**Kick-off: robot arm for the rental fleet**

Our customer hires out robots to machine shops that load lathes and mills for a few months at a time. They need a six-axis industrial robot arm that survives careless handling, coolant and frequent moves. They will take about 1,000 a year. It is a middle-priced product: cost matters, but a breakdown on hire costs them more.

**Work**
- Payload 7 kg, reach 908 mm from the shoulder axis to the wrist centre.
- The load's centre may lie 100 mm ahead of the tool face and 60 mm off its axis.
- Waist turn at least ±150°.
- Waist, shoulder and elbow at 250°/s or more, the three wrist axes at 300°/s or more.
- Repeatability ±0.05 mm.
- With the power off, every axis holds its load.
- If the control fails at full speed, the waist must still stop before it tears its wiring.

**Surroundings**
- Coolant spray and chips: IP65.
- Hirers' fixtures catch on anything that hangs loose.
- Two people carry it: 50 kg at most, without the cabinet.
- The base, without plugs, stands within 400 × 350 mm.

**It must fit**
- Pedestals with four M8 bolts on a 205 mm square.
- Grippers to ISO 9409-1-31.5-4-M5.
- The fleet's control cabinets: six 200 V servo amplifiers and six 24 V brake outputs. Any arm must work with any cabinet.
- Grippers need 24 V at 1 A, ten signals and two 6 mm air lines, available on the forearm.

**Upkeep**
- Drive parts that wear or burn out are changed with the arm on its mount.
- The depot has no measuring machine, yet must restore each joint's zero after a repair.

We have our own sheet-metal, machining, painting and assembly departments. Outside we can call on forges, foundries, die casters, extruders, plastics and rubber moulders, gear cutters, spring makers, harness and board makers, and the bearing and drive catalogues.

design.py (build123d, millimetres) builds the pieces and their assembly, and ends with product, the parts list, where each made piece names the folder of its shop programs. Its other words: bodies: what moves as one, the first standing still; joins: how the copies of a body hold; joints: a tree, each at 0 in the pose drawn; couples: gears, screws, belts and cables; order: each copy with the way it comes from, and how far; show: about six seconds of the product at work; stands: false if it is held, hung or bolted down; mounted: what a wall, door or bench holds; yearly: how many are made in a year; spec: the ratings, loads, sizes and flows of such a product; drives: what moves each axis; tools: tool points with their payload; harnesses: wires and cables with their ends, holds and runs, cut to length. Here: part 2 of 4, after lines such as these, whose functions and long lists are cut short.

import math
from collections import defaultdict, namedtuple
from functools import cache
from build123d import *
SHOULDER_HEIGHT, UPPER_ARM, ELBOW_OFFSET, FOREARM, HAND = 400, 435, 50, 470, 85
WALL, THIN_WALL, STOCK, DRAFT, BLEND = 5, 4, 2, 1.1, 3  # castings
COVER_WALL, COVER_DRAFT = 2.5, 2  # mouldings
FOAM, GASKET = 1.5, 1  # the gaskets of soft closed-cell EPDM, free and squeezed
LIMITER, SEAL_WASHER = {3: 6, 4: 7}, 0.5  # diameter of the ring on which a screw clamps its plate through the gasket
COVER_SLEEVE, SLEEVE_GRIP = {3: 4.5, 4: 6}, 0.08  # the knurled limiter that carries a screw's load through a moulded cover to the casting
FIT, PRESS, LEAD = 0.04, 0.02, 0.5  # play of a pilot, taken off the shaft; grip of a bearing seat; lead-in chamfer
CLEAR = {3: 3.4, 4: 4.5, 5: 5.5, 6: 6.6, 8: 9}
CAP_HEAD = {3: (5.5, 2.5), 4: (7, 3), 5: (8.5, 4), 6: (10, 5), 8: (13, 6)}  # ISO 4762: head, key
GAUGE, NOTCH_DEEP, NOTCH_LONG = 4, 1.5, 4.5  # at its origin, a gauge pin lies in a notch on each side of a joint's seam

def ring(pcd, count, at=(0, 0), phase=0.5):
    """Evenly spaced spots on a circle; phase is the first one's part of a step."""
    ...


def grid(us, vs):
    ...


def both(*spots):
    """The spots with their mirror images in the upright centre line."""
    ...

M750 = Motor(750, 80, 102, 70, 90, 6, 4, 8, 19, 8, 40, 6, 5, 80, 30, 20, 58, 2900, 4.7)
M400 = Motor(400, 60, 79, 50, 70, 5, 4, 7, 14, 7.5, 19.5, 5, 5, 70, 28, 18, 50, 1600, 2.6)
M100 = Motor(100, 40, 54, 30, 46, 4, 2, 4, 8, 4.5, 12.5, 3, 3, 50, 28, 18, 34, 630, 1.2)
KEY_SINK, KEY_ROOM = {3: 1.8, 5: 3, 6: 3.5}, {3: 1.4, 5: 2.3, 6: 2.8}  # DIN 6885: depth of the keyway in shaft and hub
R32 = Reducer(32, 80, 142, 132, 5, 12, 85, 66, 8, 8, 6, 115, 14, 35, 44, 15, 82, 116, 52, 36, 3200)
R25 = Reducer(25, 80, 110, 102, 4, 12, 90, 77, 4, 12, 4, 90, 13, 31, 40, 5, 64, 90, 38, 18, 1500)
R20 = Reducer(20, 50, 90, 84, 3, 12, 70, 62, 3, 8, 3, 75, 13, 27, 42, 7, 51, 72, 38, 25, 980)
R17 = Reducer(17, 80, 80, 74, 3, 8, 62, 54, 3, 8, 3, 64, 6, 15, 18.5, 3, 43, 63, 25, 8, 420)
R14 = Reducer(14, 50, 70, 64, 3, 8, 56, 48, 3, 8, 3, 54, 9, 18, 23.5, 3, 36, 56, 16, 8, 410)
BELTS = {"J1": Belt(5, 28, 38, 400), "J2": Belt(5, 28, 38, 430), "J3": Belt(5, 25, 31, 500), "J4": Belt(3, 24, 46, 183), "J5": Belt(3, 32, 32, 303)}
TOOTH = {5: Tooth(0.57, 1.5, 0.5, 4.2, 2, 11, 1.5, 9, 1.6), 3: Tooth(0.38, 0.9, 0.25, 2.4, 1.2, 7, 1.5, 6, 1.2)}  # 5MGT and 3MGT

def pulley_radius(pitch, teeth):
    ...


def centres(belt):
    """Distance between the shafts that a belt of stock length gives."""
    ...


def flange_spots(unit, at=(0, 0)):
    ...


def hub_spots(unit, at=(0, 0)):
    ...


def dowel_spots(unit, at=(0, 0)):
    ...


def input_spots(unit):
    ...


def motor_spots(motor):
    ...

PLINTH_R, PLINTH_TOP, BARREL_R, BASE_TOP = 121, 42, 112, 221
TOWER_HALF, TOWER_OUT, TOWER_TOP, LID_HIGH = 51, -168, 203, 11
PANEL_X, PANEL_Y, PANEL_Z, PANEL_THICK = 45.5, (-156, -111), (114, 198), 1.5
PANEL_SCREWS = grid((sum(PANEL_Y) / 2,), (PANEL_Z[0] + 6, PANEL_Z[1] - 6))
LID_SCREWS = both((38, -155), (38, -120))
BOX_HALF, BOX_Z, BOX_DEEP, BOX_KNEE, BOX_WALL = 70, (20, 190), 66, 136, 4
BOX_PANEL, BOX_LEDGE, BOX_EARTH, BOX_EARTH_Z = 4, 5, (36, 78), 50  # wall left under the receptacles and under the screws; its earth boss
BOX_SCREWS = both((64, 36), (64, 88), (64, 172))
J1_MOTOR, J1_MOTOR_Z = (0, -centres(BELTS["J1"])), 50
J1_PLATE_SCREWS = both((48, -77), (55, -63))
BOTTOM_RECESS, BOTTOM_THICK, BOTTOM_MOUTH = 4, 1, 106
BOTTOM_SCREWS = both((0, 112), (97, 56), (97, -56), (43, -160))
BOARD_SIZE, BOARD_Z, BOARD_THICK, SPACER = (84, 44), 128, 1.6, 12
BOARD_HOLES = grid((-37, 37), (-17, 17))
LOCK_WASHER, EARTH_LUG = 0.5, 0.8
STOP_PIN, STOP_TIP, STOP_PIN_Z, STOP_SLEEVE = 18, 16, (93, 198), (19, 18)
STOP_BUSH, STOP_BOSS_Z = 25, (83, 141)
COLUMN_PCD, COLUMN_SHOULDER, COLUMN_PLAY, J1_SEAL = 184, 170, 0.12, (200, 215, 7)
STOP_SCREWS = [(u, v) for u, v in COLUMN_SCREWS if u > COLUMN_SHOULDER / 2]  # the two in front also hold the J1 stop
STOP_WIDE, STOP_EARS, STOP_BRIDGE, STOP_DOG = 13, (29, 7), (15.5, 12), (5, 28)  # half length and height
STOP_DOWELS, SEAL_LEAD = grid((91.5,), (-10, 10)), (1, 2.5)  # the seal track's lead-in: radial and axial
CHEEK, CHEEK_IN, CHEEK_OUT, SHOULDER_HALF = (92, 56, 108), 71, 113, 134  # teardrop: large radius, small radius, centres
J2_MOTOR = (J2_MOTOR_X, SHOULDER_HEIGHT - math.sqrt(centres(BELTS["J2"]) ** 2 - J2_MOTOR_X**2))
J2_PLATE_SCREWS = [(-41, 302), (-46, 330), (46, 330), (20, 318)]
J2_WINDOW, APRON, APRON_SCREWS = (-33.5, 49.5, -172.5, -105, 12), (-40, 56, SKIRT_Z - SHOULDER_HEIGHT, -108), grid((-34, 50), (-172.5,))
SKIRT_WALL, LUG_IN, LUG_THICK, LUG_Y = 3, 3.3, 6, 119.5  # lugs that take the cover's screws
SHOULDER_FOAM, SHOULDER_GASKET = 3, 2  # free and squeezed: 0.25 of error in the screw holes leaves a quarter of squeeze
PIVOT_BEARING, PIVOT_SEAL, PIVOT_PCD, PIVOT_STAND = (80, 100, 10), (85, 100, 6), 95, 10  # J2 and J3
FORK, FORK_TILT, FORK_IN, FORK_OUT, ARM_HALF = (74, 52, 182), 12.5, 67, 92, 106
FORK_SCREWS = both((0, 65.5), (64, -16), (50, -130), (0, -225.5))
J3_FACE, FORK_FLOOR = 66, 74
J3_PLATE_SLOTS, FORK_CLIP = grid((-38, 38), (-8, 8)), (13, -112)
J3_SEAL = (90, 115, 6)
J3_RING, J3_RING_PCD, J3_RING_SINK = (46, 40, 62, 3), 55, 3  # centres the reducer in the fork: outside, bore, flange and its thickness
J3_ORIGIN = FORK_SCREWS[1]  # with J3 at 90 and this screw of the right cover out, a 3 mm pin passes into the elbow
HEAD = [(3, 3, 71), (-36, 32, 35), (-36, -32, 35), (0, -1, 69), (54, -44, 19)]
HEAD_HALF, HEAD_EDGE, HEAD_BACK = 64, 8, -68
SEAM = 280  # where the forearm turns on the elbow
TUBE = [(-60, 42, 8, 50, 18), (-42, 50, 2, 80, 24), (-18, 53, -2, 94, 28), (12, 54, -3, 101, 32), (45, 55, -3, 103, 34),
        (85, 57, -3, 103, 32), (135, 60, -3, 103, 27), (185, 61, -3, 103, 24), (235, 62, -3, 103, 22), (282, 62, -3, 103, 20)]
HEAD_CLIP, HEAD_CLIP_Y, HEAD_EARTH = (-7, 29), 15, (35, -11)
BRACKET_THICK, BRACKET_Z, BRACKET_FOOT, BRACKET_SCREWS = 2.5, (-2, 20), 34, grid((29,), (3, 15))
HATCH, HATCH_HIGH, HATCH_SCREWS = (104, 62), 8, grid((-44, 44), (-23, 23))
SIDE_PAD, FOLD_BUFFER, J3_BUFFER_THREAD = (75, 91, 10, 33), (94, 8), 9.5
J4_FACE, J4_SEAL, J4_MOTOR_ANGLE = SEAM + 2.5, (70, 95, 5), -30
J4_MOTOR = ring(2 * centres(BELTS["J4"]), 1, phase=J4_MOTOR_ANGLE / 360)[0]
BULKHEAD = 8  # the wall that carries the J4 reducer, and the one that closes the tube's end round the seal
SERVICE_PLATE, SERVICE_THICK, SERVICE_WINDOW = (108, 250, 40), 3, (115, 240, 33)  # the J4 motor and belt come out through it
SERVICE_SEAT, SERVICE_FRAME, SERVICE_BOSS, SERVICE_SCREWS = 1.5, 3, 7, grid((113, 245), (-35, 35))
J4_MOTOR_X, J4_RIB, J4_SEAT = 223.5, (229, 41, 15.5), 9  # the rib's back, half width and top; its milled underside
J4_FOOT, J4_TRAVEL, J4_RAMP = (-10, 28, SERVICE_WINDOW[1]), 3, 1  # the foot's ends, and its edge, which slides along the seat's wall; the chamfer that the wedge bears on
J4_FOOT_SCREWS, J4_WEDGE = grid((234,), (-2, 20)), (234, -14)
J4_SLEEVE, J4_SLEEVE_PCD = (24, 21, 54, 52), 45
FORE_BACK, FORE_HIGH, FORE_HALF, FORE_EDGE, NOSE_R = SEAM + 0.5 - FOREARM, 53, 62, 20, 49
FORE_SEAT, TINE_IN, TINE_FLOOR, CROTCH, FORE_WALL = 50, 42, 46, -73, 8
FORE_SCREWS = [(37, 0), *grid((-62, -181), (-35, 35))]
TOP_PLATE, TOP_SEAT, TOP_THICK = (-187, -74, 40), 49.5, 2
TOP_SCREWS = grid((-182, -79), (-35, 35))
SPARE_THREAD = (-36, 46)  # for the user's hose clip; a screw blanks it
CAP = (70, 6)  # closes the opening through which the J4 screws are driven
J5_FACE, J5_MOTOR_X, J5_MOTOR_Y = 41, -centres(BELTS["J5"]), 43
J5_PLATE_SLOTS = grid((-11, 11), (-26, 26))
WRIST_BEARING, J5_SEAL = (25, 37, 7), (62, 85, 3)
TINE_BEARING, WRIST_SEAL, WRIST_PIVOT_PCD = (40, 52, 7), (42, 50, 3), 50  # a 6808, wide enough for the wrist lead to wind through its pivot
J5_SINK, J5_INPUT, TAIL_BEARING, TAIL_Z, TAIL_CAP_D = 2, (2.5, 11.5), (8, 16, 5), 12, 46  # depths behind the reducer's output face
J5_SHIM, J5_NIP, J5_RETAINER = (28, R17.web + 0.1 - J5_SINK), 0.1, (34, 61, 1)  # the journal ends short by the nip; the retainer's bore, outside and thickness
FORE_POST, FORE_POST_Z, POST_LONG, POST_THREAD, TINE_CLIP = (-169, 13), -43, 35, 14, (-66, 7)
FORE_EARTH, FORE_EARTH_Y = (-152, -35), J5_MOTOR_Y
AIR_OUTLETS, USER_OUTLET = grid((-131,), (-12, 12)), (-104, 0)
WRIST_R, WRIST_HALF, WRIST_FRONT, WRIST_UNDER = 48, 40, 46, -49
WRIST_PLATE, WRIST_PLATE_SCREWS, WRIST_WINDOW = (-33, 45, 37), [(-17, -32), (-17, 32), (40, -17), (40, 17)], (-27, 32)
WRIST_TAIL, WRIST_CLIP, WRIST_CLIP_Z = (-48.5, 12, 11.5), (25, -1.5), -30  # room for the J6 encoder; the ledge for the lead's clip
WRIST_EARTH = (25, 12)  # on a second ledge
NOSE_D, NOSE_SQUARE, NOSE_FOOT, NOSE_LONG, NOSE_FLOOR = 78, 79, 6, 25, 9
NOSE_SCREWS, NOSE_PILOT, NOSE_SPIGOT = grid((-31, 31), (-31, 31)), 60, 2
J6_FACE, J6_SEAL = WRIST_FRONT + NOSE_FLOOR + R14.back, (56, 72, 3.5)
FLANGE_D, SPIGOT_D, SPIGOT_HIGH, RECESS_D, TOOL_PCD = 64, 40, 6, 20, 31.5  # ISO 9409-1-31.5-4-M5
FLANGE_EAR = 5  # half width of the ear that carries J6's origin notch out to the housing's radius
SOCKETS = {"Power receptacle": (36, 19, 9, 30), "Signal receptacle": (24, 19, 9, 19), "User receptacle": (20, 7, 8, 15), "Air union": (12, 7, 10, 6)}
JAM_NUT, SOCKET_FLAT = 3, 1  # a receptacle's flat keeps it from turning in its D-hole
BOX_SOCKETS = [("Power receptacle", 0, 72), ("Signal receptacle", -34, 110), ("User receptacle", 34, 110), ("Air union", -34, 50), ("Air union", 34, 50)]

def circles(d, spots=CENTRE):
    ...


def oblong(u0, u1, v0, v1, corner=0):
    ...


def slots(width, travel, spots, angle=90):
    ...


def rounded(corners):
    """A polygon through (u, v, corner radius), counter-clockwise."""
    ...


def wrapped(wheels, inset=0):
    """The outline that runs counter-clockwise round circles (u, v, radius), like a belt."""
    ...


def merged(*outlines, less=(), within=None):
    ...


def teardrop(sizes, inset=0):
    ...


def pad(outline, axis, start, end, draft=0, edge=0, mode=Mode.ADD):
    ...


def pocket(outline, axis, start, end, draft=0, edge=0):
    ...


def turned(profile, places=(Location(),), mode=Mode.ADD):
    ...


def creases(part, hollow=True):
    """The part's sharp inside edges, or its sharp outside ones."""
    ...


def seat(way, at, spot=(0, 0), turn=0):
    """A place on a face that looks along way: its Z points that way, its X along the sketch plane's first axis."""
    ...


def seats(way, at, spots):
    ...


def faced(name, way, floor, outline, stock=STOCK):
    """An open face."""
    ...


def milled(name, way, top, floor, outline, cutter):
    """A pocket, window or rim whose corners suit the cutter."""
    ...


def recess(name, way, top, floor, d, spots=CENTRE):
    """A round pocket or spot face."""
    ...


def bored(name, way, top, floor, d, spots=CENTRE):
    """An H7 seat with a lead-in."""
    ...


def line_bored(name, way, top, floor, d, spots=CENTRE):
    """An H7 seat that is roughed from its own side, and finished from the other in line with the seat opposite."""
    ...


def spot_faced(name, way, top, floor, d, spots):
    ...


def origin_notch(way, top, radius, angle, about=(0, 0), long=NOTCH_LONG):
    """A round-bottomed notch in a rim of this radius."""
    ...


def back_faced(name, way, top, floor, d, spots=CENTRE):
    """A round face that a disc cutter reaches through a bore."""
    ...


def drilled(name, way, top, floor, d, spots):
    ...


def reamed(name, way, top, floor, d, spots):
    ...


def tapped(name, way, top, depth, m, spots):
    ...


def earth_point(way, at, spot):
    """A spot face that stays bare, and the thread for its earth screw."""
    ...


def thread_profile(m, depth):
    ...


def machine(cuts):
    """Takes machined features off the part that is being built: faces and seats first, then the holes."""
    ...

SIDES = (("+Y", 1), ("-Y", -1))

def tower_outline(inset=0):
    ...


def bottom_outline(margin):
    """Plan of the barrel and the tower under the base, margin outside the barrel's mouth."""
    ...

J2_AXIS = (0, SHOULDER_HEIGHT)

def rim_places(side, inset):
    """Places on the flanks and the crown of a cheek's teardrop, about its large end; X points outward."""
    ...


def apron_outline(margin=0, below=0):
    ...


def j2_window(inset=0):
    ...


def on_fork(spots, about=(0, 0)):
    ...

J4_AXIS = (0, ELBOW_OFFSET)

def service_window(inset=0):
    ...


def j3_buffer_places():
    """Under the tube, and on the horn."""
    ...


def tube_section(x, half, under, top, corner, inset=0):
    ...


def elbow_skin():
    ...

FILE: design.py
@cache
def elbow_room():
    """The hollow of the head and the tube."""
    wall, flange, frame, ramp = J3_FACE - R25.length - 1, J4_FACE - R20.back, SERVICE_SEAT + SERVICE_FRAME, FOLD_BUFFER[0] - 6
    bearing = -HEAD_HALF + PIVOT_SEAL[2] + PIVOT_BEARING[2]
    with BuildPart() as room:
        loft([tube_section(*row, THIN_WALL + (row[0] < 0)) for row in TUBE[1:]])
        pocket(circles(J3_SEAL[1] + 2 * WALL), "Y", HEAD_HALF, wall, edge=2 * BLEND)
        pocket(circles(PIVOT_BEARING[1] + 2 * WALL), "Y", bearing + 4, -HEAD_HALF)
        pad(merged(wrapped(HEAD, WALL + 0.5), within=oblong(HEAD_BACK + 9, 90, -90, 90)), "Y", bearing + 4, wall)
        pocket(merged(oblong(-70, 70, -10, 110), less=[circles(R20.pilot - 2 * STOCK, [J4_AXIS])]), "X", flange - BULKHEAD, flange + STOCK)
        pocket(merged(oblong(-70, 70, -10, 110), less=[circles(R20.d - 3, [J4_AXIS])]), "X", SEAM - BULKHEAD, TUBE[-1][0] + 1)
        pocket(merged(oblong(SERVICE_PLATE[0] - 5, SERVICE_PLATE[1], -70, 70), less=[service_window(STOCK)]), "Z", -5, frame)
        pocket(rounded([(ramp - 16, 0, 0), (SERVICE_PLATE[0], 0, 0), (SERVICE_PLATE[0], frame, 0), (ramp, frame, 20)]), "Y", -70, 70)  # the trunk's coil slides over it
        pocket(circles(11, SERVICE_SCREWS), "Z", SERVICE_SEAT, SERVICE_SEAT + SERVICE_BOSS)
        pad(circles(R25.pilot - 2 * STOCK), "Y", 0, HEAD_HALF)
        pad(circles(R25.d - STOCK), "Y", J3_FACE - R25.back + STOCK, HEAD_HALF)
        pad(circles(PIVOT_BEARING[1] - 6), "Y", 0, -HEAD_HALF)
        pocket(oblong(J4_RIB[0], flange - 2, -J4_RIB[1], J4_RIB[1], BLEND), "Z", -1, J4_RIB[2])
    return room.part


def elbow_cuts():
    j3, j4, (_, front, half) = J3_FACE - R25.back, J4_FACE - R20.back, SERVICE_WINDOW
    return [
        bored("J3 seal seat", "+Y", HEAD_HALF, HEAD_HALF - J3_SEAL[2], J3_SEAL[1]),
        recess("J3 reducer pocket", "+Y", HEAD_HALF - J3_SEAL[2], j3, R25.d + 1.5),
        *line_bored("J3 pilot", "+Y", j3, J3_FACE - R25.length - 2, R25.pilot),
        tapped("J3 reducer", "+Y", j3, 12, R25.screw, flange_spots(R25)),
        bored("J3 bearing seat", "-Y", -HEAD_HALF, -HEAD_HALF + PIVOT_SEAL[2] + PIVOT_BEARING[2], PIVOT_BEARING[1] - PRESS),
        reamed("origin hole", "-Y", -HEAD_HALF, 5 - HEAD_HALF, 3, [(u, v - UPPER_ARM) for u, v in on_fork([J3_ORIGIN])]),
        faced("tube end", "+X", SEAM - 0.5, oblong(-64, 64, -5, 105), 2.5),
        bored("J4 seal seat", "+X", SEAM - 0.5, SEAM - 1 - J4_SEAL[2], J4_SEAL[1], [J4_AXIS]),
        recess("J4 reducer seat", "+X", SEAM - 1 - J4_SEAL[2], j4, R20.d + 1, [J4_AXIS]),
        origin_notch("+X", SEAM - 0.5, FORE_HIGH, -90, J4_AXIS),
        bored("J4 pilot", "+X", j4, J4_FACE - R20.length - 1, R20.pilot, [J4_AXIS]),
        tapped("J4 reducer", "+X", j4, 7, R20.screw, flange_spots(R20, J4_AXIS)),
        milled("hatch seat", "-X", HEAD_BACK - 4, HEAD_BACK, oblong(-76, 76, -60, 39, 10.2), 20),
        milled("hatch", "-X", HEAD_BACK, HEAD_BACK + 10, oblong(-36, 22, -23, 23, 11), 20),
        tapped("hatch and clip bracket", "-X", HEAD_BACK, 7, 3, HATCH_SCREWS + BRACKET_SCREWS),
        tapped("earth screw", "-X", HEAD_BACK, 8, 4, [HEAD_EARTH]),
        milled("service plate seat", "-Z", TUBE[-1][2], SERVICE_SEAT, oblong(SERVICE_PLATE[0] - 1, SERVICE_PLATE[1] + 1, -64, 64, 10.2), 20),
        milled("service window", "-Z", SERVICE_SEAT, SERVICE_SEAT + SERVICE_FRAME + 1, service_window(), 12),
        tapped("service plate", "-Z", SERVICE_SEAT, SERVICE_BOSS + 1.5, 4, SERVICE_SCREWS),
        milled("J4 motor seat", "-Z", SERVICE_SEAT + SERVICE_FRAME + 1, J4_SEAT, oblong(J4_RIB[0] - 8, front, -half, half, 6.5), 12),
        tapped("J4 motor plate", "-Z", J4_SEAT, 8.5, 4, J4_FOOT_SCREWS),
        tapped("wedge screw", "-Z", J4_SEAT, 8.5, 5, [J4_WEDGE]),
    ]


def make_elbow():
    with BuildPart() as elbow:
        add(elbow_skin())
        add(elbow_room(), mode=Mode.SUBTRACT)
        machine(elbow_cuts())
        turned(thread_profile(4, J3_BUFFER_THREAD), j3_buffer_places(), Mode.SUBTRACT)
    return elbow.part


# ================================================================ forearm
def forearm_outline(inset=0):
    """Side view; it runs on behind the seam, where the forearm and its covers are cut off."""
    return wrapped([(0, 0, NOSE_R), (FORE_BACK - 8, 0, FORE_HIGH)], inset)


def forearm_mouth():
    bosses = [slots(10, 12, [(x, z + math.copysign(6, z))]) if z else slots(10, 12, [(x + 6, z)], 0) for x, z in FORE_SCREWS]
    return merged(forearm_outline(7), less=bosses, within=oblong(FORE_BACK + FORE_WALL + STOCK, 60, -60, 60))


@cache
def forearm_skin():
    x, back, half = FORE_POST[0], FORE_BACK - STOCK, FORE_SEAT + STOCK
    with BuildPart() as skin:
        for _, side in SIDES:
            pad(forearm_outline(), "Y", 0, side * FORE_HALF, DRAFT, FORE_EDGE)
        pad(rounded([(back - 1, 0, 0), (back, -half, 0), (60, -half, 0), (60, half, 0), (back, half, 0)]), "Z", -60, 60, mode=Mode.INTERSECT)
        pocket(oblong(CROTCH, 80, -TINE_IN, TINE_IN, 3), "Z", -60, 60)
        pad(circles(R17.hub - 2), "Y", J5_FACE - STOCK, TINE_IN)
        for _, side in SIDES:
            pad(oblong(x - 14, x + 10, -FORE_HIGH - 2, -FORE_HIGH + 5, 3), "Y", 0, side * 36, DRAFT, 1.5)  # fixing pad underneath
    return skin.part


@cache
def forearm_room():
    """The hollow of the forearm."""
    back, front = FORE_BACK + FORE_WALL + STOCK, CROTCH - CAP[1] - 1
    behind = oblong(back, front, -60, 60)
    with BuildPart() as room:
        pad(oblong(back, front, -46, 44, 12), "Y", -38, J5_MOTOR_Y - 6)
        for _, side in SIDES:
            pad(forearm_mouth(), "Y", side * (TINE_FLOOR + 1.5), side * (FORE_SEAT + STOCK))
        pad(merged(forearm_mouth(), within=behind), "Y", J5_MOTOR_Y + 1.5, FORE_SEAT)
        pad(merged(forearm_mouth(), within=oblong(back, front, -46, 44, 12)), "Y", -38, -FORE_SEAT)
        pad(oblong(J5_MOTOR_X - 23, J5_MOTOR_X + 22, -21.5, 21.5, 4), "Y", 0, FORE_SEAT)
        pad(oblong(back + 8, J5_MOTOR_X - 32, -28, 28, 8), "Y", 0, FORE_SEAT)
        pocket(slots(12, 30, [(FORE_POST[0], FORE_POST[1] + 15)]), "Z", -50, FORE_POST_Z)
        pad(circles(J4_SLEEVE[3] - 2), "X", FORE_BACK - STOCK - 1, back + 1)
        pad(circles(CAP[0] - 2 * STOCK), "X", front - 6, CROTCH)
    return room.part


def forearm_cuts():
    face, inner = J4_FACE - FOREARM, FORE_BACK + FORE_WALL
    half = TOP_PLATE[2]
    return [
        *[faced("cover seat", way, side * FORE_SEAT, oblong(FORE_BACK - 3, NOSE_R + 1, -FORE_HIGH - 1, FORE_HIGH + 1)) for way, side in SIDES],
        recess("face under the J5 screws", "+Y", TINE_FLOOR + 1.5, TINE_FLOOR, R17.hub),
        *line_bored("input bearing seat", "+Y", TINE_FLOOR, J5_FACE - STOCK - 1, WRIST_BEARING[1] - PRESS),
        back_faced("J5 reducer face", "-Y", J5_FACE - 4, J5_FACE, R17.hub - 1),
        milled("motor plate seat", "+Y", TINE_FLOOR + 1.5, J5_MOTOR_Y, oblong(J5_MOTOR_X - 25, J5_MOTOR_X + 25, -34, 34, 6.5), 12),
        drilled("J5 screws", "+Y", TINE_FLOOR, J5_FACE - STOCK - 1, CLEAR[R17.hub_screw], hub_spots(R17)),
        reamed("J5 dowels", "+Y", TINE_FLOOR, J5_FACE - STOCK - 1, R17.dowel, dowel_spots(R17)),
        tapped("motor plate", "+Y", J5_MOTOR_Y, 7, 3, [(J5_MOTOR_X + u, v) for u, v in J5_PLATE_SLOTS]),
        *[tapped("cover", way, side * FORE_SEAT, 9, 3, FORE_SCREWS) for way, side in SIDES],
        *earth_point("+Y", FORE_EARTH_Y, FORE_EARTH),
        recess("pivot seat", "-Y", -TINE_FLOOR - 1.5, -TINE_FLOOR, WRIST_PIVOT_PCD + 10),
        bored("pivot bore", "-Y", -TINE_FLOOR, 1 - TINE_IN, WRIST_SEAL[0]),
        origin_notch("-Y", -FORE_SEAT, WRIST_R, 90, long=FORE_SEAT - TINE_IN + 1),
        recess("clip seat", "-Y", -TINE_FLOOR - 1.5, -TINE_FLOOR, 24, [TINE_CLIP]),
        tapped("pivot and clip", "-Y", -TINE_FLOOR, 5, 3, [*ring(WRIST_PIVOT_PCD, 4), TINE_CLIP]),
        faced("back", "-X", FORE_BACK, oblong(-FORE_SEAT - 3, FORE_SEAT + 3, -FORE_HIGH - 1, FORE_HIGH + 1), STOCK + 1),
        bored("J4 pilot", "-X", FORE_BACK, face, R20.hub),
        recess("sleeve opening", "-X", face, inner + STOCK + 1, J4_SLEEVE[3] + 2),
        origin_notch("-X", FORE_BACK, FORE_HIGH, -90),
        back_faced("face under the J4 screws", "-X", inner, inner + 4, R20.hub),
        drilled("J4 screws", "-X", face, inner + 1, CLEAR[R20.hub_screw], hub_spots(R20)),
        reamed("J4 dowels", "-X", face, inner + 1, R20.dowel, dowel_spots(R20)),
        milled("top plate seat", "+Z", FORE_HIGH, TOP_SEAT, oblong(FORE_BACK - 12, CROTCH + 12, -half - 0.5, half + 0.5, 8), 12),
        milled("top window", "+Z", TOP_SEAT, 39, oblong(TOP_PLATE[0] + 11, TOP_PLATE[1] - 13, -28, 28, 8), 12),
        tapped("top plate", "+Z", TOP_SEAT, 8.5, 4, TOP_SCREWS),
        recess("blanking screw seat", "+Z", FORE_HIGH, 48, 6, [SPARE_THREAD]),
        tapped("spare thread", "+Z", 48, 5, 3, [SPARE_THREAD]),
        recess("cap seat", "+X", CROTCH, CROTCH - CAP[1] - 4, CAP[0]),
    ]


def post_entry():
    """The fixing pad's thread runs through and takes the harness post inside."""
    return seat("-Z", -FORE_HIGH - 2, FORE_POST)


def make_forearm():
    with BuildPart() as forearm:
        add(forearm_skin())
        add(forearm_room(), mode=Mode.SUBTRACT)
        machine(forearm_cuts())
        turned(thread_profile(4, POST_THREAD), [post_entry()], Mode.SUBTRACT)
    return forearm.part


# ================================================================ wrist
WRIST_BEARING_Y = WRIST_SEAL[2] + TINE_BEARING[2] - WRIST_HALF


def wrist_outline(inset=0):
    front, under = WRIST_FRONT + STOCK, WRIST_UNDER - STOCK
    x, z, corner = WRIST_TAIL
    return wrapped([(front - 6, 40, 6), (0, 0, WRIST_R + 0.5), (x, z, corner), (x, -z, corner), (-36, under + 14, 14), (front - 6, under + 6, 6)], inset)


@cache
def wrist_skin():
    with BuildPart() as skin:
        for _, side in SIDES:
            pad(wrist_outline(), "Y", 0, side * WRIST_HALF, DRAFT, 2)
    return skin.part


@cache
def wrist_room():
    """The hollow of the wrist."""
    clear = M100.side / 2 + 1
    with BuildPart() as room:
        pad(merged(wrist_outline(THIN_WALL + 0.5), within=oblong(-60, WRIST_FRONT - 12, WRIST_UNDER + WALL, 60)), "Y", THIN_WALL - WRIST_HALF, clear)
        pocket(merged(circles(TINE_BEARING[1] + 9), oblong(0, WRIST_FRONT, -20, 20)), "Y", -WRIST_HALF, WRIST_BEARING_Y + LEAD)
        fillet(creases(room.part, hollow=False), 2)
        pocket(slots(9, 12, [(u + 6, v) for u, v in (WRIST_CLIP, WRIST_EARTH)], 0), "Z", WRIST_CLIP_Z - STOCK, -clear - 2)
        pad(circles(WRIST_SEAL[1] - 2 * STOCK), "Y", -WRIST_HALF, 0)
        pad(circles(R17.pilot - 2 * STOCK), "Y", 0, WRIST_HALF)
        pad(circles(R17.d - 3), "Y", J5_FACE - R17.back + STOCK, WRIST_HALF)
    return room.part


def wrist_cuts():
    flange, clear = J5_FACE - R17.back, M100.side / 2 + 0.8
    return [
        bored("J5 seal seat", "+Y", WRIST_HALF, WRIST_HALF - J5_SEAL[2], J5_SEAL[1]),
        recess("J5 reducer pocket", "+Y", WRIST_HALF - J5_SEAL[2], flange, R17.d + 1),
        bored("J5 pilot", "+Y", flange, flange - 6, R17.pilot),
        tapped("J5 reducer", "+Y", flange, 8, R17.screw, flange_spots(R17)),
        bored("J5 bearing seat", "+Y", WRIST_BEARING_Y + LEAD, WRIST_SEAL[2] - WRIST_HALF, TINE_BEARING[1] - PRESS),
        bored("pivot seal seat", "+Y", WRIST_SEAL[2] - WRIST_HALF, -WRIST_HALF - 1, WRIST_SEAL[1]),
        origin_notch("-Y", -WRIST_HALF, WRIST_R, 90, long=8),
        faced("front", "+X", WRIST_FRONT, oblong(-WRIST_HALF - 1, WRIST_HALF + 1, -53, 50)),
        bored("housing pilot", "+X", WRIST_FRONT, WRIST_FRONT - 2.5, NOSE_PILOT),
        milled("motor opening", "+X", WRIST_FRONT - 2.5, WRIST_FRONT - 13, oblong(-clear, clear, -clear, clear, 4.2), 8),
        tapped("J6 housing", "+X", WRIST_FRONT, 7.5, 4, NOSE_SCREWS),
        faced("plate seat", "-Z", WRIST_UNDER, oblong(WRIST_PLATE[0] - 13, WRIST_FRONT + 3, -WRIST_HALF - 1, WRIST_HALF + 1)),
        milled("plug window", "-Z", WRIST_UNDER, WRIST_UNDER + WALL + 1, oblong(*WRIST_WINDOW, -28, 19, 6), 8),
        recess("clip seat", "-Z", WRIST_CLIP_Z - STOCK, WRIST_CLIP_Z, 13, [WRIST_CLIP]),
        tapped("clip", "-Z", WRIST_CLIP_Z, 8, 3, [WRIST_CLIP]),
        *earth_point("-Z", WRIST_CLIP_Z, WRIST_EARTH),
        tapped("plate", "-Z", WRIST_UNDER, 6, 3, WRIST_PLATE_SCREWS),
    ]


def make_wrist():
    with BuildPart() as wrist:
        add(wrist_skin())
        add(wrist_room(), mode=Mode.SUBTRACT)
        machine(wrist_cuts())
    return wrist.part


# ================================================================ moulded covers; the rim lies on z = 0
SHOULDER_COVER_HIGH, ARM_COVER_HIGH, FORE_COVER_HIGH = SHOULDER_HALF - CHEEK_OUT - SHOULDER_GASKET, ARM_HALF - FORK_OUT - GASKET, FORE_HALF - FORE_SEAT - GASKET
ARM_WELL, FORE_WELL, LID_WELL, HATCH_WELL = 8.5, 6, 6, 4  # height of the faces under the screw heads
COVER_SLEEVES = {f"Cover sleeve M{m}x{GASKET + well:g}": (m, GASKET + well) for m, well in ((4, ARM_WELL), (3, FORE_WELL), (3, HATCH_WELL))}


def sink_wells(spots, m, floor):
    r = CAP_HEAD[m][0] / 2 + 0.5
    turned([(0, floor), (r, floor), (r + 0.3, floor + 10), (0, floor + 10)], seats("+Z", 0, spots), Mode.SUBTRACT)


def leave_bosses(spots, m, floor):
    """Takes the screw bosses out of a cover's hollow, and runs the seats of their sleeves up into the wells."""
    well, r = CAP_HEAD[m][0] / 2 + 2.2, (COVER_SLEEVE[m] - SLEEVE_GRIP) / 2
    turned([(0, -1), (well - 0.2, -1), (well + 0.3, floor + 10), (0, floor + 10)], seats("+Z", 0, spots), Mode.SUBTRACT)
    turned([(0, 0), (r + 0.15, 0), (r, floor - COVER_WALL), (r, floor), (0, floor)], seats("+Z", 0, spots))


def raise_pads(spots, long, high):
    pad(slots(5, long - 5, spots), "Z", high - 0.5, high + 0.9, 15)


def raise_yoke(half, v, long, high):
    """Two pads, joined by a bar across their upper ends."""
    pad(merged(slots(5, long - 5, both((half, v))), oblong(-half, half, v + 1, v + 4)), "Z", high - 0.5, high + 0.9, 15)


@cache
def shoulder_cover_skin(side):
    with BuildPart() as skin:
        pad(teardrop(CHEEK), "Z", 0, SHOULDER_COVER_HIGH, COVER_DRAFT, 6)
        raise_yoke(16, 76, 11, SHOULDER_COVER_HIGH)
        raise_pads(both((16, -84)), 20, SHOULDER_COVER_HIGH)
        if side < 0:  # the apron over the J2 motor's window
            pad(apron_outline(), "Z", 0, SKIRT_WALL, COVER_DRAFT, 1)
    return skin.part


@cache
def shoulder_cover_moulding(side):
    with BuildPart() as cover:
        add(shoulder_cover_skin(side))
        pocket(teardrop(CHEEK, SKIRT_WALL), "Z", 0, SHOULDER_COVER_HIGH - COVER_WALL, COVER_DRAFT, 3.5)
        if side < 0:
            pocket(circles(COVER_SLEEVE[3] - SLEEVE_GRIP, APRON_SCREWS), "Z", 0, SKIRT_WALL)
    return cover.part


def skirt_holes(side):
    """The gasket lifts the cover until these holes bear on their screws."""
    return [Pos(0, 0, LUG_Y - CHEEK_OUT - SHOULDER_GASKET + 0.15) * place * Rot(0, 90, 0) for place in rim_places(side, 0)]


def make_shoulder_cover(side):
    with BuildPart() as cover:
        add(shoulder_cover_moulding(side))
        with Locations(*skirt_holes(side)):  # screws through the skirt
            Cylinder(CLEAR[3] / 2, 10, mode=Mode.SUBTRACT)
    return cover.part


@cache
def arm_cover_skin():
    with BuildPart() as skin:
        pad(teardrop(FORK), "Z", 0, ARM_COVER_HIGH, COVER_DRAFT, 6)
        raise_yoke(15, 49, 11, ARM_COVER_HIGH)
        raise_pads(both((49, -98)), 40, ARM_COVER_HIGH)
        sink_wells(FORK_SCREWS, 4, ARM_WELL)
    return skin.part


def make_arm_cover():
    with BuildPart() as room:
        pad(teardrop(FORK, SKIRT_WALL + 0.2), "Z", 0, ARM_COVER_HIGH - COVER_WALL, COVER_DRAFT, 3.5)
        leave_bosses(FORK_SCREWS, 4, ARM_WELL)
    with BuildPart() as cover:
        add(arm_cover_skin())
        add(room.part, mode=Mode.SUBTRACT)
    return cover.part


def forearm_shell(inset):
    """The part of the forearm's skin that lies beyond the cover seat."""
    pad(forearm_outline(inset), "Z", FORE_COVER_HIGH - FORE_HALF, FORE_COVER_HIGH - inset, DRAFT, FORE_EDGE - inset)
    pad(oblong(FORE_BACK + inset, 70, -70, 70), "Z", 0, FORE_COVER_HIGH + 1, COVER_DRAFT, mode=Mode.INTERSECT)


@cache
def forearm_cover_skin():
    with BuildPart() as skin:
        forearm_shell(0)
        raise_pads(grid((-98,), (-29, 29)), 10, FORE_COVER_HIGH)
        sink_wells(FORE_SCREWS, 3, FORE_WELL)
    return skin.part


def make_forearm_cover():
    with BuildPart() as room:
        forearm_shell(COVER_WALL)
        leave_bosses(FORE_SCREWS, 3, FORE_WELL)
    with BuildPart() as cover:
        add(forearm_cover_skin())
        add(room.part, mode=Mode.SUBTRACT)
    return cover.part


def hatch_outline(inset=0):
    u, v = HATCH[0] / 2 - inset, HATCH[1] / 2 - inset
    return oblong(-u, u, -v, v, 8 - inset)


@cache
def elbow_cover_skin():
    with BuildPart() as skin:
        pad(hatch_outline(), "Z", 0, HATCH_HIGH, COVER_DRAFT, 4)
        sink_wells(HATCH_SCREWS, 3, HATCH_WELL)
    return skin.part


def make_elbow_cover():
    with BuildPart() as room:
        pad(hatch_outline(3.5), "Z", 0, HATCH_HIGH - COVER_WALL, COVER_DRAFT, 1.5)
        leave_bosses(HATCH_SCREWS, 3, HATCH_WELL)
    with BuildPart() as cover:
        add(elbow_cover_skin())
        add(room.part, mode=Mode.SUBTRACT)
    return cover.part


def lid_outline(inset=0):
    x, y = TOWER_HALF - 14, TOWER_OUT + 14
    return wrapped([(-x, y, 10), (x, y, 10), (x + 3, -114.5, 7), (0, 0, -BARREL_R - 1.5), (-x - 3, -114.5, 7)], inset)


@cache
def tower_lid_skin():
    with BuildPart() as skin:
        pad(lid_outline(), "Z", 0, LID_HIGH, COVER_DRAFT, 5)
        sink_wells(LID_SCREWS, 3, LID_WELL)
    return skin.part


def make_tower_lid():
    with BuildPart() as room:
        pad(lid_outline(COVER_WALL), "Z", 0, LID_HIGH - COVER_WALL, COVER_DRAFT, 2.5)
        leave_bosses(LID_SCREWS, 3, LID_WELL)
    with BuildPart() as lid:
        add(tower_lid_skin())
        add(room.part, mode=Mode.SUBTRACT)
    return lid.part


# ================================================================ connector box; its rim lies on z = 0
def box_outline(inset=0):
    return oblong(inset - BOX_HALF, BOX_HALF - inset, BOX_Z[0] + inset, BOX_Z[1] - inset, 12 - inset)

def box_shell(inset, top):
    """The box with its sloping top and the grooves that lead to its screws."""
    pad(box_outline(inset), "Z", -STOCK, top, COVER_DRAFT, 6 - inset)
    knee = BOX_KNEE - inset * math.sqrt(2)
    pocket(rounded([(knee + BOX_DEEP, 0, 0), (knee + BOX_DEEP, BOX_DEEP + 5, 0), (knee - 5, BOX_DEEP + 5, 0)]), "X", -BOX_HALF, BOX_HALF)
    pocket(slots(13 + 2 * inset, 14, [(u + math.copysign(7, u), v) for u, v in BOX_SCREWS], 0), "Z", BOX_DEEP + 3, -3 if inset else BOX_LEDGE + STOCK, DRAFT)


@cache
def connector_box_skin():
    with BuildPart() as skin:
        box_shell(0, BOX_DEEP + STOCK)
    return skin.part


@cache
def connector_box_room():
    with BuildPart() as room:
        box_shell(BOX_WALL, BOX_DEEP - BOX_PANEL - 1.5)
        pocket(circles(12, [BOX_EARTH]), "Z", BOX_DEEP, BOX_EARTH_Z - STOCK, 3)
    return room.part


def socket_hole(name, spot):
    r = SOCKETS[name][0] / 2 + 0.15
    with BuildSketch(mode=Mode.PRIVATE) as hole:
        Circle(r)
        if name != "Air union":
            add(oblong(r - SOCKET_FLAT, 2 * r, -r, r), mode=Mode.SUBTRACT)
            fillet(hole.vertices(), 4.2)
    return Pos(*spot) * hole.sketch


def connector_box_cuts():
    """The faces inside stay bare, so that the receptacles' shells are earthed through the box."""
    inner = BOX_DEEP - BOX_PANEL
    return [
        faced("rim", "-Z", 0, oblong(-BOX_HALF - 1, BOX_HALF + 1, BOX_Z[0] - 3, BOX_Z[1] + 1)),
        milled("gate", "-Z", 0, 9, oblong(-38, 38, BOX_Z[0] - 21, BOX_Z[0] + 0.4, 10.2), 20),
        *[recess("flange seat", "-Z", inner - 1.5, inner, SOCKETS[name][0] + 7, [(u, v)]) for name, u, v in BOX_SOCKETS],
        spot_faced("earth boss", "-Z", BOX_EARTH_Z - STOCK, BOX_EARTH_Z, 13, [BOX_EARTH]),
        drilled("screws", "-Z", 0, BOX_LEDGE + STOCK + 1, CLEAR[4], BOX_SCREWS),
        tapped("earth screw", "-Z", BOX_EARTH_Z, 9, 4, [BOX_EARTH]),
        faced("panel", "+Z", BOX_DEEP, oblong(-BOX_HALF, BOX_HALF, BOX_Z[0], BOX_KNEE + 2)),
        *[milled(name.lower(), "+Z", BOX_DEEP, inner - 1, socket_hole(name, (u, v)), 8) for name, u, v in BOX_SOCKETS],
        spot_faced("screw seats", "+Z", BOX_LEDGE + STOCK, BOX_LEDGE, 8, BOX_SCREWS),
    ]


def make_connector_box():
    with BuildPart() as box:
        add(connector_box_skin())
        add(connector_box_room(), mode=Mode.SUBTRACT)
        machine(connector_box_cuts())
    return box.part


# ================================================================ plates and gaskets
def flat_piece(outline, thick):
    with BuildPart() as piece:
        extrude(outline, thick)
    return piece.part


def panel_outline():
    return oblong(*PANEL_Y, *PANEL_Z, 4)


def top_plate_outline():
    return oblong(*TOP_PLATE[:2], -TOP_PLATE[2], TOP_PLATE[2], 4)


def service_plate_outline():
    return oblong(*SERVICE_PLATE[:2], -SERVICE_PLATE[2], SERVICE_PLATE[2], 4)


def wrist_plate_outline():
    return oblong(*WRIST_PLATE[:2], -WRIST_PLATE[2], WRIST_PLATE[2], 5)


def make_bottom_plate():
    return flat_piece(merged(bottom_outline(11.5), less=[circles(CLEAR[3], BOTTOM_SCREWS)]), BOTTOM_THICK)


def make_base_panel():
    return flat_piece(merged(panel_outline(), less=[circles(CLEAR[3], PANEL_SCREWS)]), PANEL_THICK)


def make_top_plate():
    outlets = [circles(SOCKETS["Air union"][0] + 0.3, AIR_OUTLETS), socket_hole("User receptacle", USER_OUTLET)]
    return flat_piece(merged(top_plate_outline(), less=[circles(CLEAR[4], TOP_SCREWS), *outlets]), TOP_THICK)


def make_service_plate():
    return flat_piece(merged(service_plate_outline(), less=[circles(CLEAR[4], SERVICE_SCREWS)]), SERVICE_THICK)


def make_wrist_plate():
    return flat_piece(merged(wrist_plate_outline(), less=[circles(CLEAR[3], WRIST_PLATE_SCREWS)]), TOP_THICK)


def gasket(outline, mouth, spots=None, m=3, thick=FOAM):
    """A foam frame with an eye round each screw; its cover squeezes it by a third."""
    openings = [merged(mouth, less=[circles(LIMITER[m] + 5, spots)]), circles(LIMITER[m], spots)] if spots else [mouth]
    return flat_piece(merged(outline, less=openings), thick)


def make_bottom_gasket():
    return gasket(bottom_outline(11.5), merged(circles(2 * BOTTOM_MOUTH), tower_outline(WALL + 0.5)), BOTTOM_SCREWS)


def make_service_gasket():
    return gasket(service_plate_outline(), service_window(-2), SERVICE_SCREWS, 4)


def make_shoulder_gasket():
    return gasket(teardrop(CHEEK, -0.2), teardrop(CHEEK, LUG_IN - 0.1), thick=SHOULDER_FOAM)


def make_j2_motor_gasket():
    outline = merged(teardrop(CHEEK, -0.2), apron_outline(), less=[circles(COVER_SLEEVE[3] + 0.5, APRON_SCREWS)])
    return gasket(outline, merged(teardrop(CHEEK, LUG_IN - 0.1), j2_window()), thick=SHOULDER_FOAM)


def make_arm_gasket():
    return gasket(teardrop(FORK, 0.5), teardrop(FORK, WALL), FORK_SCREWS, 4)


def make_forearm_gasket():
    outline = merged(forearm_outline(3.2), less=[circles(LIMITER[3], FORE_SCREWS)], within=oblong(FORE_BACK + 0.5, 60, -60, 60))
    return gasket(outline, forearm_mouth())


def make_elbow_gasket():
    return gasket(hatch_outline(0.3), hatch_outline(5), HATCH_SCREWS)


def make_lid_gasket():
    return gasket(lid_outline(0.5), lid_outline(5), LID_SCREWS)


def make_box_gasket():
    return gasket(box_outline(0.3), box_outline(4), BOX_SCREWS, 4)


def make_panel_gasket():
    return gasket(panel_outline(), oblong(PANEL_Y[0] + 7, PANEL_Y[1] - 7, PANEL_Z[0] + 12, PANEL_Z[1] - 12, 6), PANEL_SCREWS)


def make_top_gasket():
    return gasket(top_plate_outline(), oblong(TOP_PLATE[0] + 6, TOP_PLATE[1] - 6, 6 - TOP_PLATE[2], TOP_PLATE[2] - 6, 16), TOP_SCREWS, 4)


def make_wrist_gasket():
    return gasket(wrist_plate_outline(), oblong(*WRIST_WINDOW, -28, 28, 6), WRIST_PLATE_SCREWS)


# ---------------------------------------------------------------- motor plates; their slots tension the belts
HEAVY_PLATE, MIDDLE_PLATE, LIGHT_PLATE = M750.screw, M400.screw, M100.screw  # one diameter of thread for the motor's screws


def motor_plate(outline, motor, at, thick):
    with BuildPart() as plate:
        extrude(outline, thick)
        with Locations((*at, thick)):
            Hole(motor.pilot / 2 + 0.15)
            with Locations(*motor_spots(motor)):
                Hole(motor.screw / 2)
    return plate.part


def make_j1_motor_plate():
    y = J1_MOTOR[1]
    outline = rounded([(-40, y - 41, 12), (40, y - 41, 12), (40, -89, 3), (57, -89, 6), (66, -52, 4), (-66, -52, 4), (-57, -89, 6), (-40, -89, 3)])
    return motor_plate(merged(outline, less=[circles(R32.d + 8), slots(CLEAR[5], 3, J1_PLATE_SCREWS)]), M750, J1_MOTOR, HEAVY_PLATE)


def make_j2_motor_plate():
    x, z = J2_MOTOR
    outline = rounded([(x - 40, z - 38.5, 10), (x, z - 42, 60), (x + 40, z - 38.5, 10), (x + 40, 308, 20), (57, 340, 6), (-57, 340, 6), (-48, 294, 8), (x - 40, 280, 10)])
    return motor_plate(merged(outline, less=[circles(R32.d + 7, [J2_AXIS]), slots(CLEAR[5], 3, J2_PLATE_SCREWS)]), M750, J2_MOTOR, HEAVY_PLATE)


def make_j3_motor_plate():
    return motor_plate(merged(oblong(-44.5, 44.5, -34, 34, 26), less=[slots(CLEAR[4], 3, J3_PLATE_SLOTS)]), M400, (0, 0), MIDDLE_PLATE)


J4_SHAFT = (J4_MOTOR[0], ELBOW_OFFSET + J4_MOTOR[1])


def j4_plate_outline():
    (y, z), (near, far, _), under = J4_SHAFT, J4_FOOT, J4_SEAT - LIGHT_PLATE
    return rounded([(near + J4_RAMP, under, 0), (far, under, 0), (far, J4_SEAT + 3.5, 3.2), (y + 21, z - 14, 5), (y + 21, z + 21, 5), (y - 9, z + 21, 8),
                    (near, J4_SEAT + 4, 4), (near, under + J4_RAMP, 0)])


def j4_foot_outline():
    near, far, edge = J4_FOOT
    return rounded([(J4_MOTOR_X, near, 0), (edge, near, 1), (edge, far, 4), (J4_MOTOR_X, far, 0)])


def make_j4_motor_plate():
    """In the elbow's frame."""
    with BuildPart() as plate:
        pad(j4_plate_outline(), "X", J4_MOTOR_X, J4_MOTOR_X + LIGHT_PLATE)
        pad(j4_foot_outline(), "Z", J4_SEAT - LIGHT_PLATE, J4_SEAT)
        pad(j4_plate_outline(), "X", J4_MOTOR_X, J4_FOOT[2], mode=Mode.INTERSECT)
        pocket(slots(CLEAR[4], J4_TRAVEL, J4_FOOT_SCREWS), "Z", J4_SEAT - LIGHT_PLATE, J4_SEAT)
        with Locations(seat("+X", J4_MOTOR_X + LIGHT_PLATE, J4_SHAFT)):
            Hole(M100.pilot / 2 + 0.15)
            with Locations(*motor_spots(M100)):
                Hole(M100.screw / 2)
    return plate.part


def make_j5_motor_plate():
    return motor_plate(merged(oblong(-22, 22, -32, 32, 6), less=[slots(CLEAR[3], 3, J5_PLATE_SLOTS, 0)]), M100, (0, 0), LIGHT_PLATE)


def bracket_arm():
    """The clip bracket's flat arm, from its bend on."""
    (x, z), (low, high), bend = HEAD_CLIP, BRACKET_Z, HEAD_BACK + BRACKET_THICK
    return rounded([(bend, low, 0), (x - 24, low, 10), (x + 7, z - 8, 5), (x + 7, z + 7, 5), (x - 22, z + 7, 8), (bend + 14, high, 10), (bend, high, 0)])


def make_clip_bracket():  # the arm lies on z = 0 and the foot is bent down from it
    t, bend, top = BRACKET_THICK, HEAD_BACK + BRACKET_THICK, HEAD_CLIP_Y + BRACKET_THICK
    knee = merged(circles(4 * t, [(bend, -t)]), less=[circles(2 * t, [(bend, -t)])], within=oblong(bend - 2 * t, bend, -t, t))
    with BuildPart() as bracket:
        extrude(merged(bracket_arm(), less=[circles(4, [HEAD_CLIP])]), t)
        pad(merged(knee, oblong(HEAD_BACK - t, HEAD_BACK, top - BRACKET_FOOT, -t)), "Y", *BRACKET_Z)
        pocket(circles(CLEAR[3], [(z, top - y) for y, z in BRACKET_SCREWS]), "X", HEAD_BACK - t, HEAD_BACK)
    return bracket.part


# ================================================================ pulleys
SCREW_SINK = 3.5
# A motor's pulley is keyed, and the screw in the shaft's end clamps it to the shaft's shoulder through a disc, which also shuts the key in.
MOTOR_PULLEYS = {"Pulley 5M 28": (5, 28, M750, 21.5), "Pulley 5M 25": (5, 25, M400, 1.5),  # pitch, teeth, motor, hub
                 "Pulley 3M 24": (3, 24, M100, 1.5), "Pulley 3M 32": (3, 32, M100, 1.5)}
PULLEY_DISCS = {"Pulley disc 47": (47, 5, 2), "Pulley disc 26": (26, 3, 1), "Pulley disc 33": (33, 3, 1)}  # diameter, screw, thickness
INPUT_PULLEYS = {"Pulley 5M 38": (5, 38, R32, 4), "Pulley 5M 31": (5, 31, R25, 17),  # pitch, teeth, reducer, hub
                 "Pulley 3M 46": (3, 46, R20, 4), "J5 input pulley": (3, 32, R17, 10.5)}


def groove(pitch, teeth):
    """The circles that the groove on X runs round: a tip, the root and the next tip."""
    tooth, r = TOOTH[pitch], pulley_radius(pitch, teeth)
    tips = math.sqrt((r - 0.01 - tooth.tip) ** 2 - (tooth.mouth / 2) ** 2)
    return [(Vector(tips, -tooth.mouth / 2), tooth.tip), (Vector(r - tooth.depth + tooth.root, 0), -tooth.root), (Vector(tips, tooth.mouth / 2), tooth.tip)]


def toothed(pitch, teeth):
    return wrapped([(*tuple(centre.rotate(Axis.Z, 360 * k / teeth))[:2], radius) for k in range(teeth) for centre, radius in groove(pitch, teeth)])


def keyway(motor):
    return oblong(0, motor.shaft / 2 + KEY_ROOM[motor.key], -motor.key / 2, motor.key / 2)


def shaft_pulley_profile(pitch, teeth, motor, hub):
    tooth, r, b = TOOTH[pitch], pulley_radius(pitch, teeth), motor.shaft / 2
    boss = [(b + 7, hub - tooth.rim), (b + 7, 0)] if hub > tooth.rim else []
    return [(b + 0.3, hub + tooth.face), (r, hub + tooth.face), (r, hub), (r + 1.8, hub), (r + 1.8, hub - tooth.rim), *boss, (b + 0.3, 0), (b, 0.3), (b, hub + tooth.face - 0.3)]


def cut_teeth(pitch, teeth, hub):
    pocket(merged(circles(2 * pulley_radius(pitch, teeth) + 2), less=[toothed(pitch, teeth)]), "Z", hub, hub + TOOTH[pitch].face)


@cache
def make_shaft_pulley(name):
    pitch, teeth, motor, hub = MOTOR_PULLEYS[name]
    with BuildPart() as pulley:
        turned(shaft_pulley_profile(pitch, teeth, motor, hub))
        cut_teeth(pitch, teeth, hub)
        pocket(keyway(motor), "Z", 0, hub + TOOTH[pitch].face)
    return pulley.part


def input_pulley_profile(pitch, teeth, unit, hub):
    tooth, r, b, pilot, neck = TOOTH[pitch], pulley_radius(pitch, teeth), unit.bore / 2, (unit.bore + 3 - FIT) / 2, unit.shaft / 2
    boss = [(neck, hub - tooth.rim), (neck, 0), (pilot, 0)]
    if unit is R17:  # the journal of its bearing, with a shoulder for the inner ring
        step = J5_INPUT[0] - J5_SINK + WRIST_BEARING[2]
        boss = [(neck + 1.5, hub - tooth.rim), (neck + 1.5, step), (neck, step), (neck, J5_NIP + 0.3), (neck - 0.3, J5_NIP), (pilot, J5_NIP)]
    return [(b, hub + tooth.face), (r, hub + tooth.face), (r, hub), (r + 1.8, hub), (r + 1.8, hub - tooth.rim), *boss, (pilot, -1.2), (pilot - 0.3, -1.5), (b, -1.5)]


@cache
def make_input_pulley(name):
    pitch, teeth, unit, hub = INPUT_PULLEYS[name]
    with BuildPart() as pulley:
        turned(input_pulley_profile(pitch, teeth, unit, hub))
        cut_teeth(pitch, teeth, hub)
        with Locations(*seats("+Z", hub + TOOTH[pitch].face, input_spots(unit))):
            CounterBoreHole(CLEAR[3] / 2, 3, SCREW_SINK)
    return pulley.part


def make_disc(d, m, thick):
    return flat_piece(merged(circles(d), less=[circles(m + 0.2)]), thick)


@cache
def make_belt(joint):
    """Round the large pulley at the origin and the small one on X."""
    belt = BELTS[joint]
    wheels = [(0, 0, pulley_radius(belt.pitch, belt.large)), (centres(belt), 0, pulley_radius(belt.pitch, belt.small))]
    with BuildPart() as band:
        extrude(merged(wrapped(wheels, -TOOTH[belt.pitch].back), less=[wrapped(wheels)]), TOOTH[belt.pitch].belt / 2, both=True)
    return band.part


# ================================================================ pivots, sleeves, J1 stop, J6 housing and tool flange
PIVOT_FLANGE, SLEEVE_FLANGE = 4, 2
END_FLOAT = 0.5  # the reducer locates each joint; the ball bearing opposite slides on its g6 journal
PIVOTS = {"Arm pivot": (PIVOT_BEARING, PIVOT_SEAL[0], PIVOT_STAND + PIVOT_SEAL[2], 70, PIVOT_PCD, 6, 4),  # bearing, body and its length, bore, screws
          "Wrist pivot": (TINE_BEARING, WRIST_SEAL[0], TINE_FLOOR - WRIST_HALF + WRIST_SEAL[2], 35, WRIST_PIVOT_PCD, 4, 3)}


def pivot_profile(name):
    (journal, _, width), body, long, bore, pcd, _, m = PIVOTS[name]
    j, r, b, step, end = (journal - 0.02) / 2, (body - FIT) / 2, bore / 2, END_FLOAT - long, -long - width - 1
    return [(b + 1, end), (j - LEAD, end), (j, end + LEAD), (j, step), (r - LEAD, step), (r, step + LEAD), (r, 0),
            (pcd / 2 + m + 1, 0), (pcd / 2 + m + 1, PIVOT_FLANGE), (b + 3, PIVOT_FLANGE), (b, PIVOT_FLANGE - 3), (b, end + 1)]


@cache
def make_pivot(name):
    pcd, count, m = PIVOTS[name][4:]
    with BuildPart() as pivot:
        turned(pivot_profile(name))
        pocket(circles(CLEAR[m], ring(pcd, count)), "Z", 0, PIVOT_FLANGE)
    return pivot.part


def sleeve_profile(outside, bore, long, flange):
    r, b = outside / 2 - 0.1, bore / 2
    return [(b + 0.5, -long), (r - 0.3, -long), (r, 0.3 - long), (r, 0), (flange / 2, 0), (flange / 2, SLEEVE_FLANGE),
            (b + 1.5, SLEEVE_FLANGE), (b, SLEEVE_FLANGE - 1.5), (b, 0.5 - long)]


def make_sleeve(sizes, pcd):  # keeps the harness off the hollow input shaft
    with BuildPart() as sleeve:
        turned(sleeve_profile(*sizes))
        pocket(circles(CLEAR[3], ring(pcd, 4)), "Z", 0, SLEEVE_FLANGE)
    return sleeve.part


def centring_ring_profile():
    r, b, flange, thick, end = (J3_RING[0] - FIT) / 2, J3_RING[1] / 2, J3_RING[2] / 2, J3_RING[3], J3_FACE - FORK_FLOOR - J3_RING_SINK
    return [(b, end), (r - 0.8, end), (r, end + 1), (r, 0), (flange, 0), (flange, thick), (b, thick)]


def make_j3_centring_ring():
    with BuildPart() as bush:
        turned(centring_ring_profile())
        pocket(circles(CLEAR[3], ring(J3_RING_PCD, 3)), "Z", 0, J3_RING[3])
    return bush.part


def on_stop(spots):
    return [(u - COLUMN_PCD / 2, v) for u, v in spots]


def stop_outline(half):
    """An arc under the column's flange, about the stop's dog."""
    axis = [(-COLUMN_PCD / 2, 0)]
    return merged(circles(COLUMN_PCD + STOP_WIDE, axis), less=[circles(COLUMN_PCD - STOP_WIDE, axis)], within=oblong(-STOP_WIDE, STOP_WIDE, -half, half))


def make_j1_stop():
    with BuildPart() as stop:
        for half, high in (STOP_EARS, STOP_BRIDGE, STOP_DOG):
            pad(stop_outline(half), "Z", 0, high)
        pocket(circles(CLEAR[6], on_stop(STOP_SCREWS)), "Z", 0, STOP_EARS[1])
        pocket(circles(6, on_stop(STOP_DOWELS)), "Z", 0, STOP_BRIDGE[1])
    return stop.part


def stop_pin_profile():
    r, tip, long, lead = STOP_PIN / 2 + PRESS, STOP_TIP / 2, STOP_PIN_Z[1] - STOP_PIN_Z[0], 2 * LEAD
    step = long - STOP_SLEEVE[1]
    return [(0, long), (tip - lead, long), (tip, long - lead), (tip, step), (r, step), (r, lead), (r - lead, 0), (0, 0)]


def make_j1_stop_pin():
    with BuildPart() as pin:
        turned(stop_pin_profile())
    return pin.part


def stop_bush_profile():
    r, b, long = STOP_BUSH / 2 + PRESS, STOP_PIN / 2, STOP_BOSS_Z[1] - STOP_PIN_Z[0]
    return [(b, 0), (r - LEAD, 0), (r, 3 * LEAD), (r, long), (b + LEAD, long), (b, long - 2 * LEAD)]


def make_j1_stop_bush():
    with BuildPart() as bush:
        turned(stop_bush_profile())
    return bush.part


def nose_outline():
    return oblong(-NOSE_SQUARE / 2, NOSE_SQUARE / 2, -NOSE_SQUARE / 2, NOSE_SQUARE / 2, 9)


def j6_housing_cuts():
    pilot = NOSE_FLOOR - (R14.length - R14.back) - 0.5
    return [
        bored("seal seat", "+Z", NOSE_LONG, NOSE_LONG - J6_SEAL[2], J6_SEAL[1]),
        recess("reducer pocket", "+Z", NOSE_LONG - J6_SEAL[2], NOSE_FLOOR, R14.d + 0.4),
        origin_notch("+Z", NOSE_LONG, NOSE_D / 2, 180),
        bored("reducer pilot", "+Z", NOSE_FLOOR, pilot, R14.pilot),
        bored("motor pilot", "+Z", pilot, -NOSE_SPIGOT - 1, M100.pilot),
        recess("washer seats", "+Z", NOSE_FOOT, NOSE_FOOT - LOCK_WASHER, 8.5, NOSE_SCREWS),
        drilled("corner screws", "+Z", NOSE_FOOT, -1, CLEAR[4], NOSE_SCREWS),
        tapped("reducer", "+Z", NOSE_FLOOR, NOSE_FLOOR + 1, R14.screw, flange_spots(R14)),
        tapped("motor", "+Z", pilot, pilot + NOSE_SPIGOT + 1.5, M100.screw, motor_spots(M100)),
    ]


def make_j6_housing():
    with BuildPart() as housing:
        extrude(nose_outline(), NOSE_FOOT)
        pad(circles(NOSE_D), "Z", NOSE_FOOT, NOSE_LONG)
        chamfer(housing.edges().group_by(Axis.Z)[-1], 1)
        pad(circles(NOSE_PILOT - FIT), "Z", -NOSE_SPIGOT, 0)
        machine(j6_housing_cuts())
    return housing.part


FLANGE_THICK, FLANGE_BACK = HAND - J6_FACE, -1.5


def tool_flange_profile():
    """As turned, with the collar from which the ear is milled."""
    top, step, r, spigot, ear = FLANGE_THICK, FLANGE_THICK - SPIGOT_HIGH, FLANGE_D / 2, SPIGOT_D / 2 - 0.01, FLANGE_BACK + NOTCH_LONG
    return [(RECESS_D / 2 + LEAD, top), (spigot - LEAD, top), (spigot, top - LEAD), (spigot, step), (r - LEAD, step), (r, step - LEAD), (r, ear), (NOSE_D / 2, ear),
            (NOSE_D / 2, FLANGE_BACK), (R14.hub / 2 + 0.3, FLANGE_BACK), (R14.hub / 2, FLANGE_BACK + 0.3), (R14.hub / 2, 0), (RECESS_D / 2, 0), (RECESS_D / 2, top - LEAD)]


def flange_outline():
    with BuildSketch(mode=Mode.PRIVATE) as sketch:
        add(merged(circles(FLANGE_D), oblong(-NOSE_D, 0, -FLANGE_EAR, FLANGE_EAR), within=circles(NOSE_D + 1)))
        fillet([corner for corner in sketch.vertices() if -FLANGE_D / 2 < corner.X < 0], 6.5)
    return sketch.sketch


def tool_flange_cuts():
    step, through = FLANGE_THICK - SPIGOT_HIGH, NOTCH_LONG + 0.5
    return [
        recess("screw heads", "+Z", step, step - SCREW_SINK, 6.2, hub_spots(R14)),
        drilled("J6 screws", "+Z", step - SCREW_SINK, -0.2, CLEAR[R14.hub_screw], hub_spots(R14)),
        reamed("J6 dowels", "+Z", step, -0.5, R14.dowel, dowel_spots(R14)),
        reamed("tool dowel", "+Z", FLANGE_THICK, -0.5, 5, [(0, TOOL_PCD / 2)]),
        tapped("tool", "+Z", FLANGE_THICK, 8, 5, ring(TOOL_PCD, 4)),
        milled("rim and ear", "-Z", FLANGE_BACK, FLANGE_BACK + through, merged(circles(NOSE_D + 19), less=[flange_outline()]), 8),
        origin_notch("-Z", FLANGE_BACK, NOSE_D / 2, 180, long=through),
    ]


def make_tool_flange():
    with BuildPart() as flange:
        turned(tool_flange_profile())
        machine(tool_flange_cuts())
    return flange.part


def make_encoder_board():
    u, v = BOARD_SIZE[0] / 2, BOARD_SIZE[1] / 2
    return flat_piece(merged(oblong(-u, u, -v, v), less=[circles(3.2, BOARD_HOLES)]), BOARD_THICK)


# ================================================================ bought servo motors: mounting face on z = 0, shaft toward +z
def motor_section(motor):
    """The square body with its corners relieved for the screws."""
    half, at, r = motor.side / 2, motor.pcd / math.sqrt(8), CAP_HEAD[motor.screw][0] / 2 + 0.6
    reliefs = [Rot(0, 0, 90 * k) * oblong(at - r, half + 9, at - r, half + 9, r) for k in range(4)]
    return merged(oblong(-half, half, -half, half), less=reliefs)


def motor_sockets(motor):
    """Mouths of the power and the encoder socket: at the back of the large motors, on the side of the small ones."""
    back = motor.stator + motor.brake
    if motor.side > 40:
        return [Pos(x, motor.cap / 4, -back - motor.encoder) * Rot(180, 0, 0) for x in (-9, 9)]
    return [Pos(0, y, z) * Rot(-90, 0, 0) for y, z in ((motor.side / 2, -motor.stator - 7), (motor.cap / 2, -back - 5))]


@cache
def make_stator(motor):
    half = motor.side / 2
    with BuildPart() as stator:
        pad(motor_section(motor), "Z", -motor.stator, -motor.flange)
        pad(merged(oblong(-half, half, -half, half), less=[circles(CLEAR[motor.screw], motor_spots(motor))], within=circles(motor.corner)), "Z", -motor.flange, 0)
        pad(circles(motor.pilot - FIT), "Z", 0, 2.5)
        pocket(circles(motor.shaft + 0.06), "Z", -motor.stator, 2.5)
        pocket(circles(motor.shaft + 3.1), "Z", -motor.flange - 4, 2.5)
        pocket(circles(half + 1), "Z", 8 - motor.stator, -motor.flange - 4)
    return stator.part


@cache
def make_brake(motor):
    back = -motor.stator - motor.brake
    with BuildPart() as brake:
        pad(motor_section(motor), "Z", back, -motor.stator)
        pocket(circles(motor.shaft + 1), "Z", back, -motor.stator)
        pocket(circles(0.6 * motor.side + 1), "Z", -motor.stator - 8, -motor.stator - 4)
        if motor.side == 40:
            with Locations(motor_sockets(motor)[0]):
                Box(10.4, 7.4, 12.4, mode=Mode.SUBTRACT)
    return brake.part


@cache
def make_encoder(motor):
    front = -motor.stator - motor.brake
    with BuildPart() as encoder:
        pad(circles(motor.cap), "Z", front, front - motor.encoder, edge=1.5)
        pocket(circles(0.6 * motor.cap), "Z", front - 7, front)
        for mouth, size in zip(motor_sockets(motor), ((10.4, 7.4, 12.4), (8.2, 4.7, 6.4))):
            with Locations(mouth):
                Box(*size, mode=Mode.SUBTRACT)
    return encoder.part
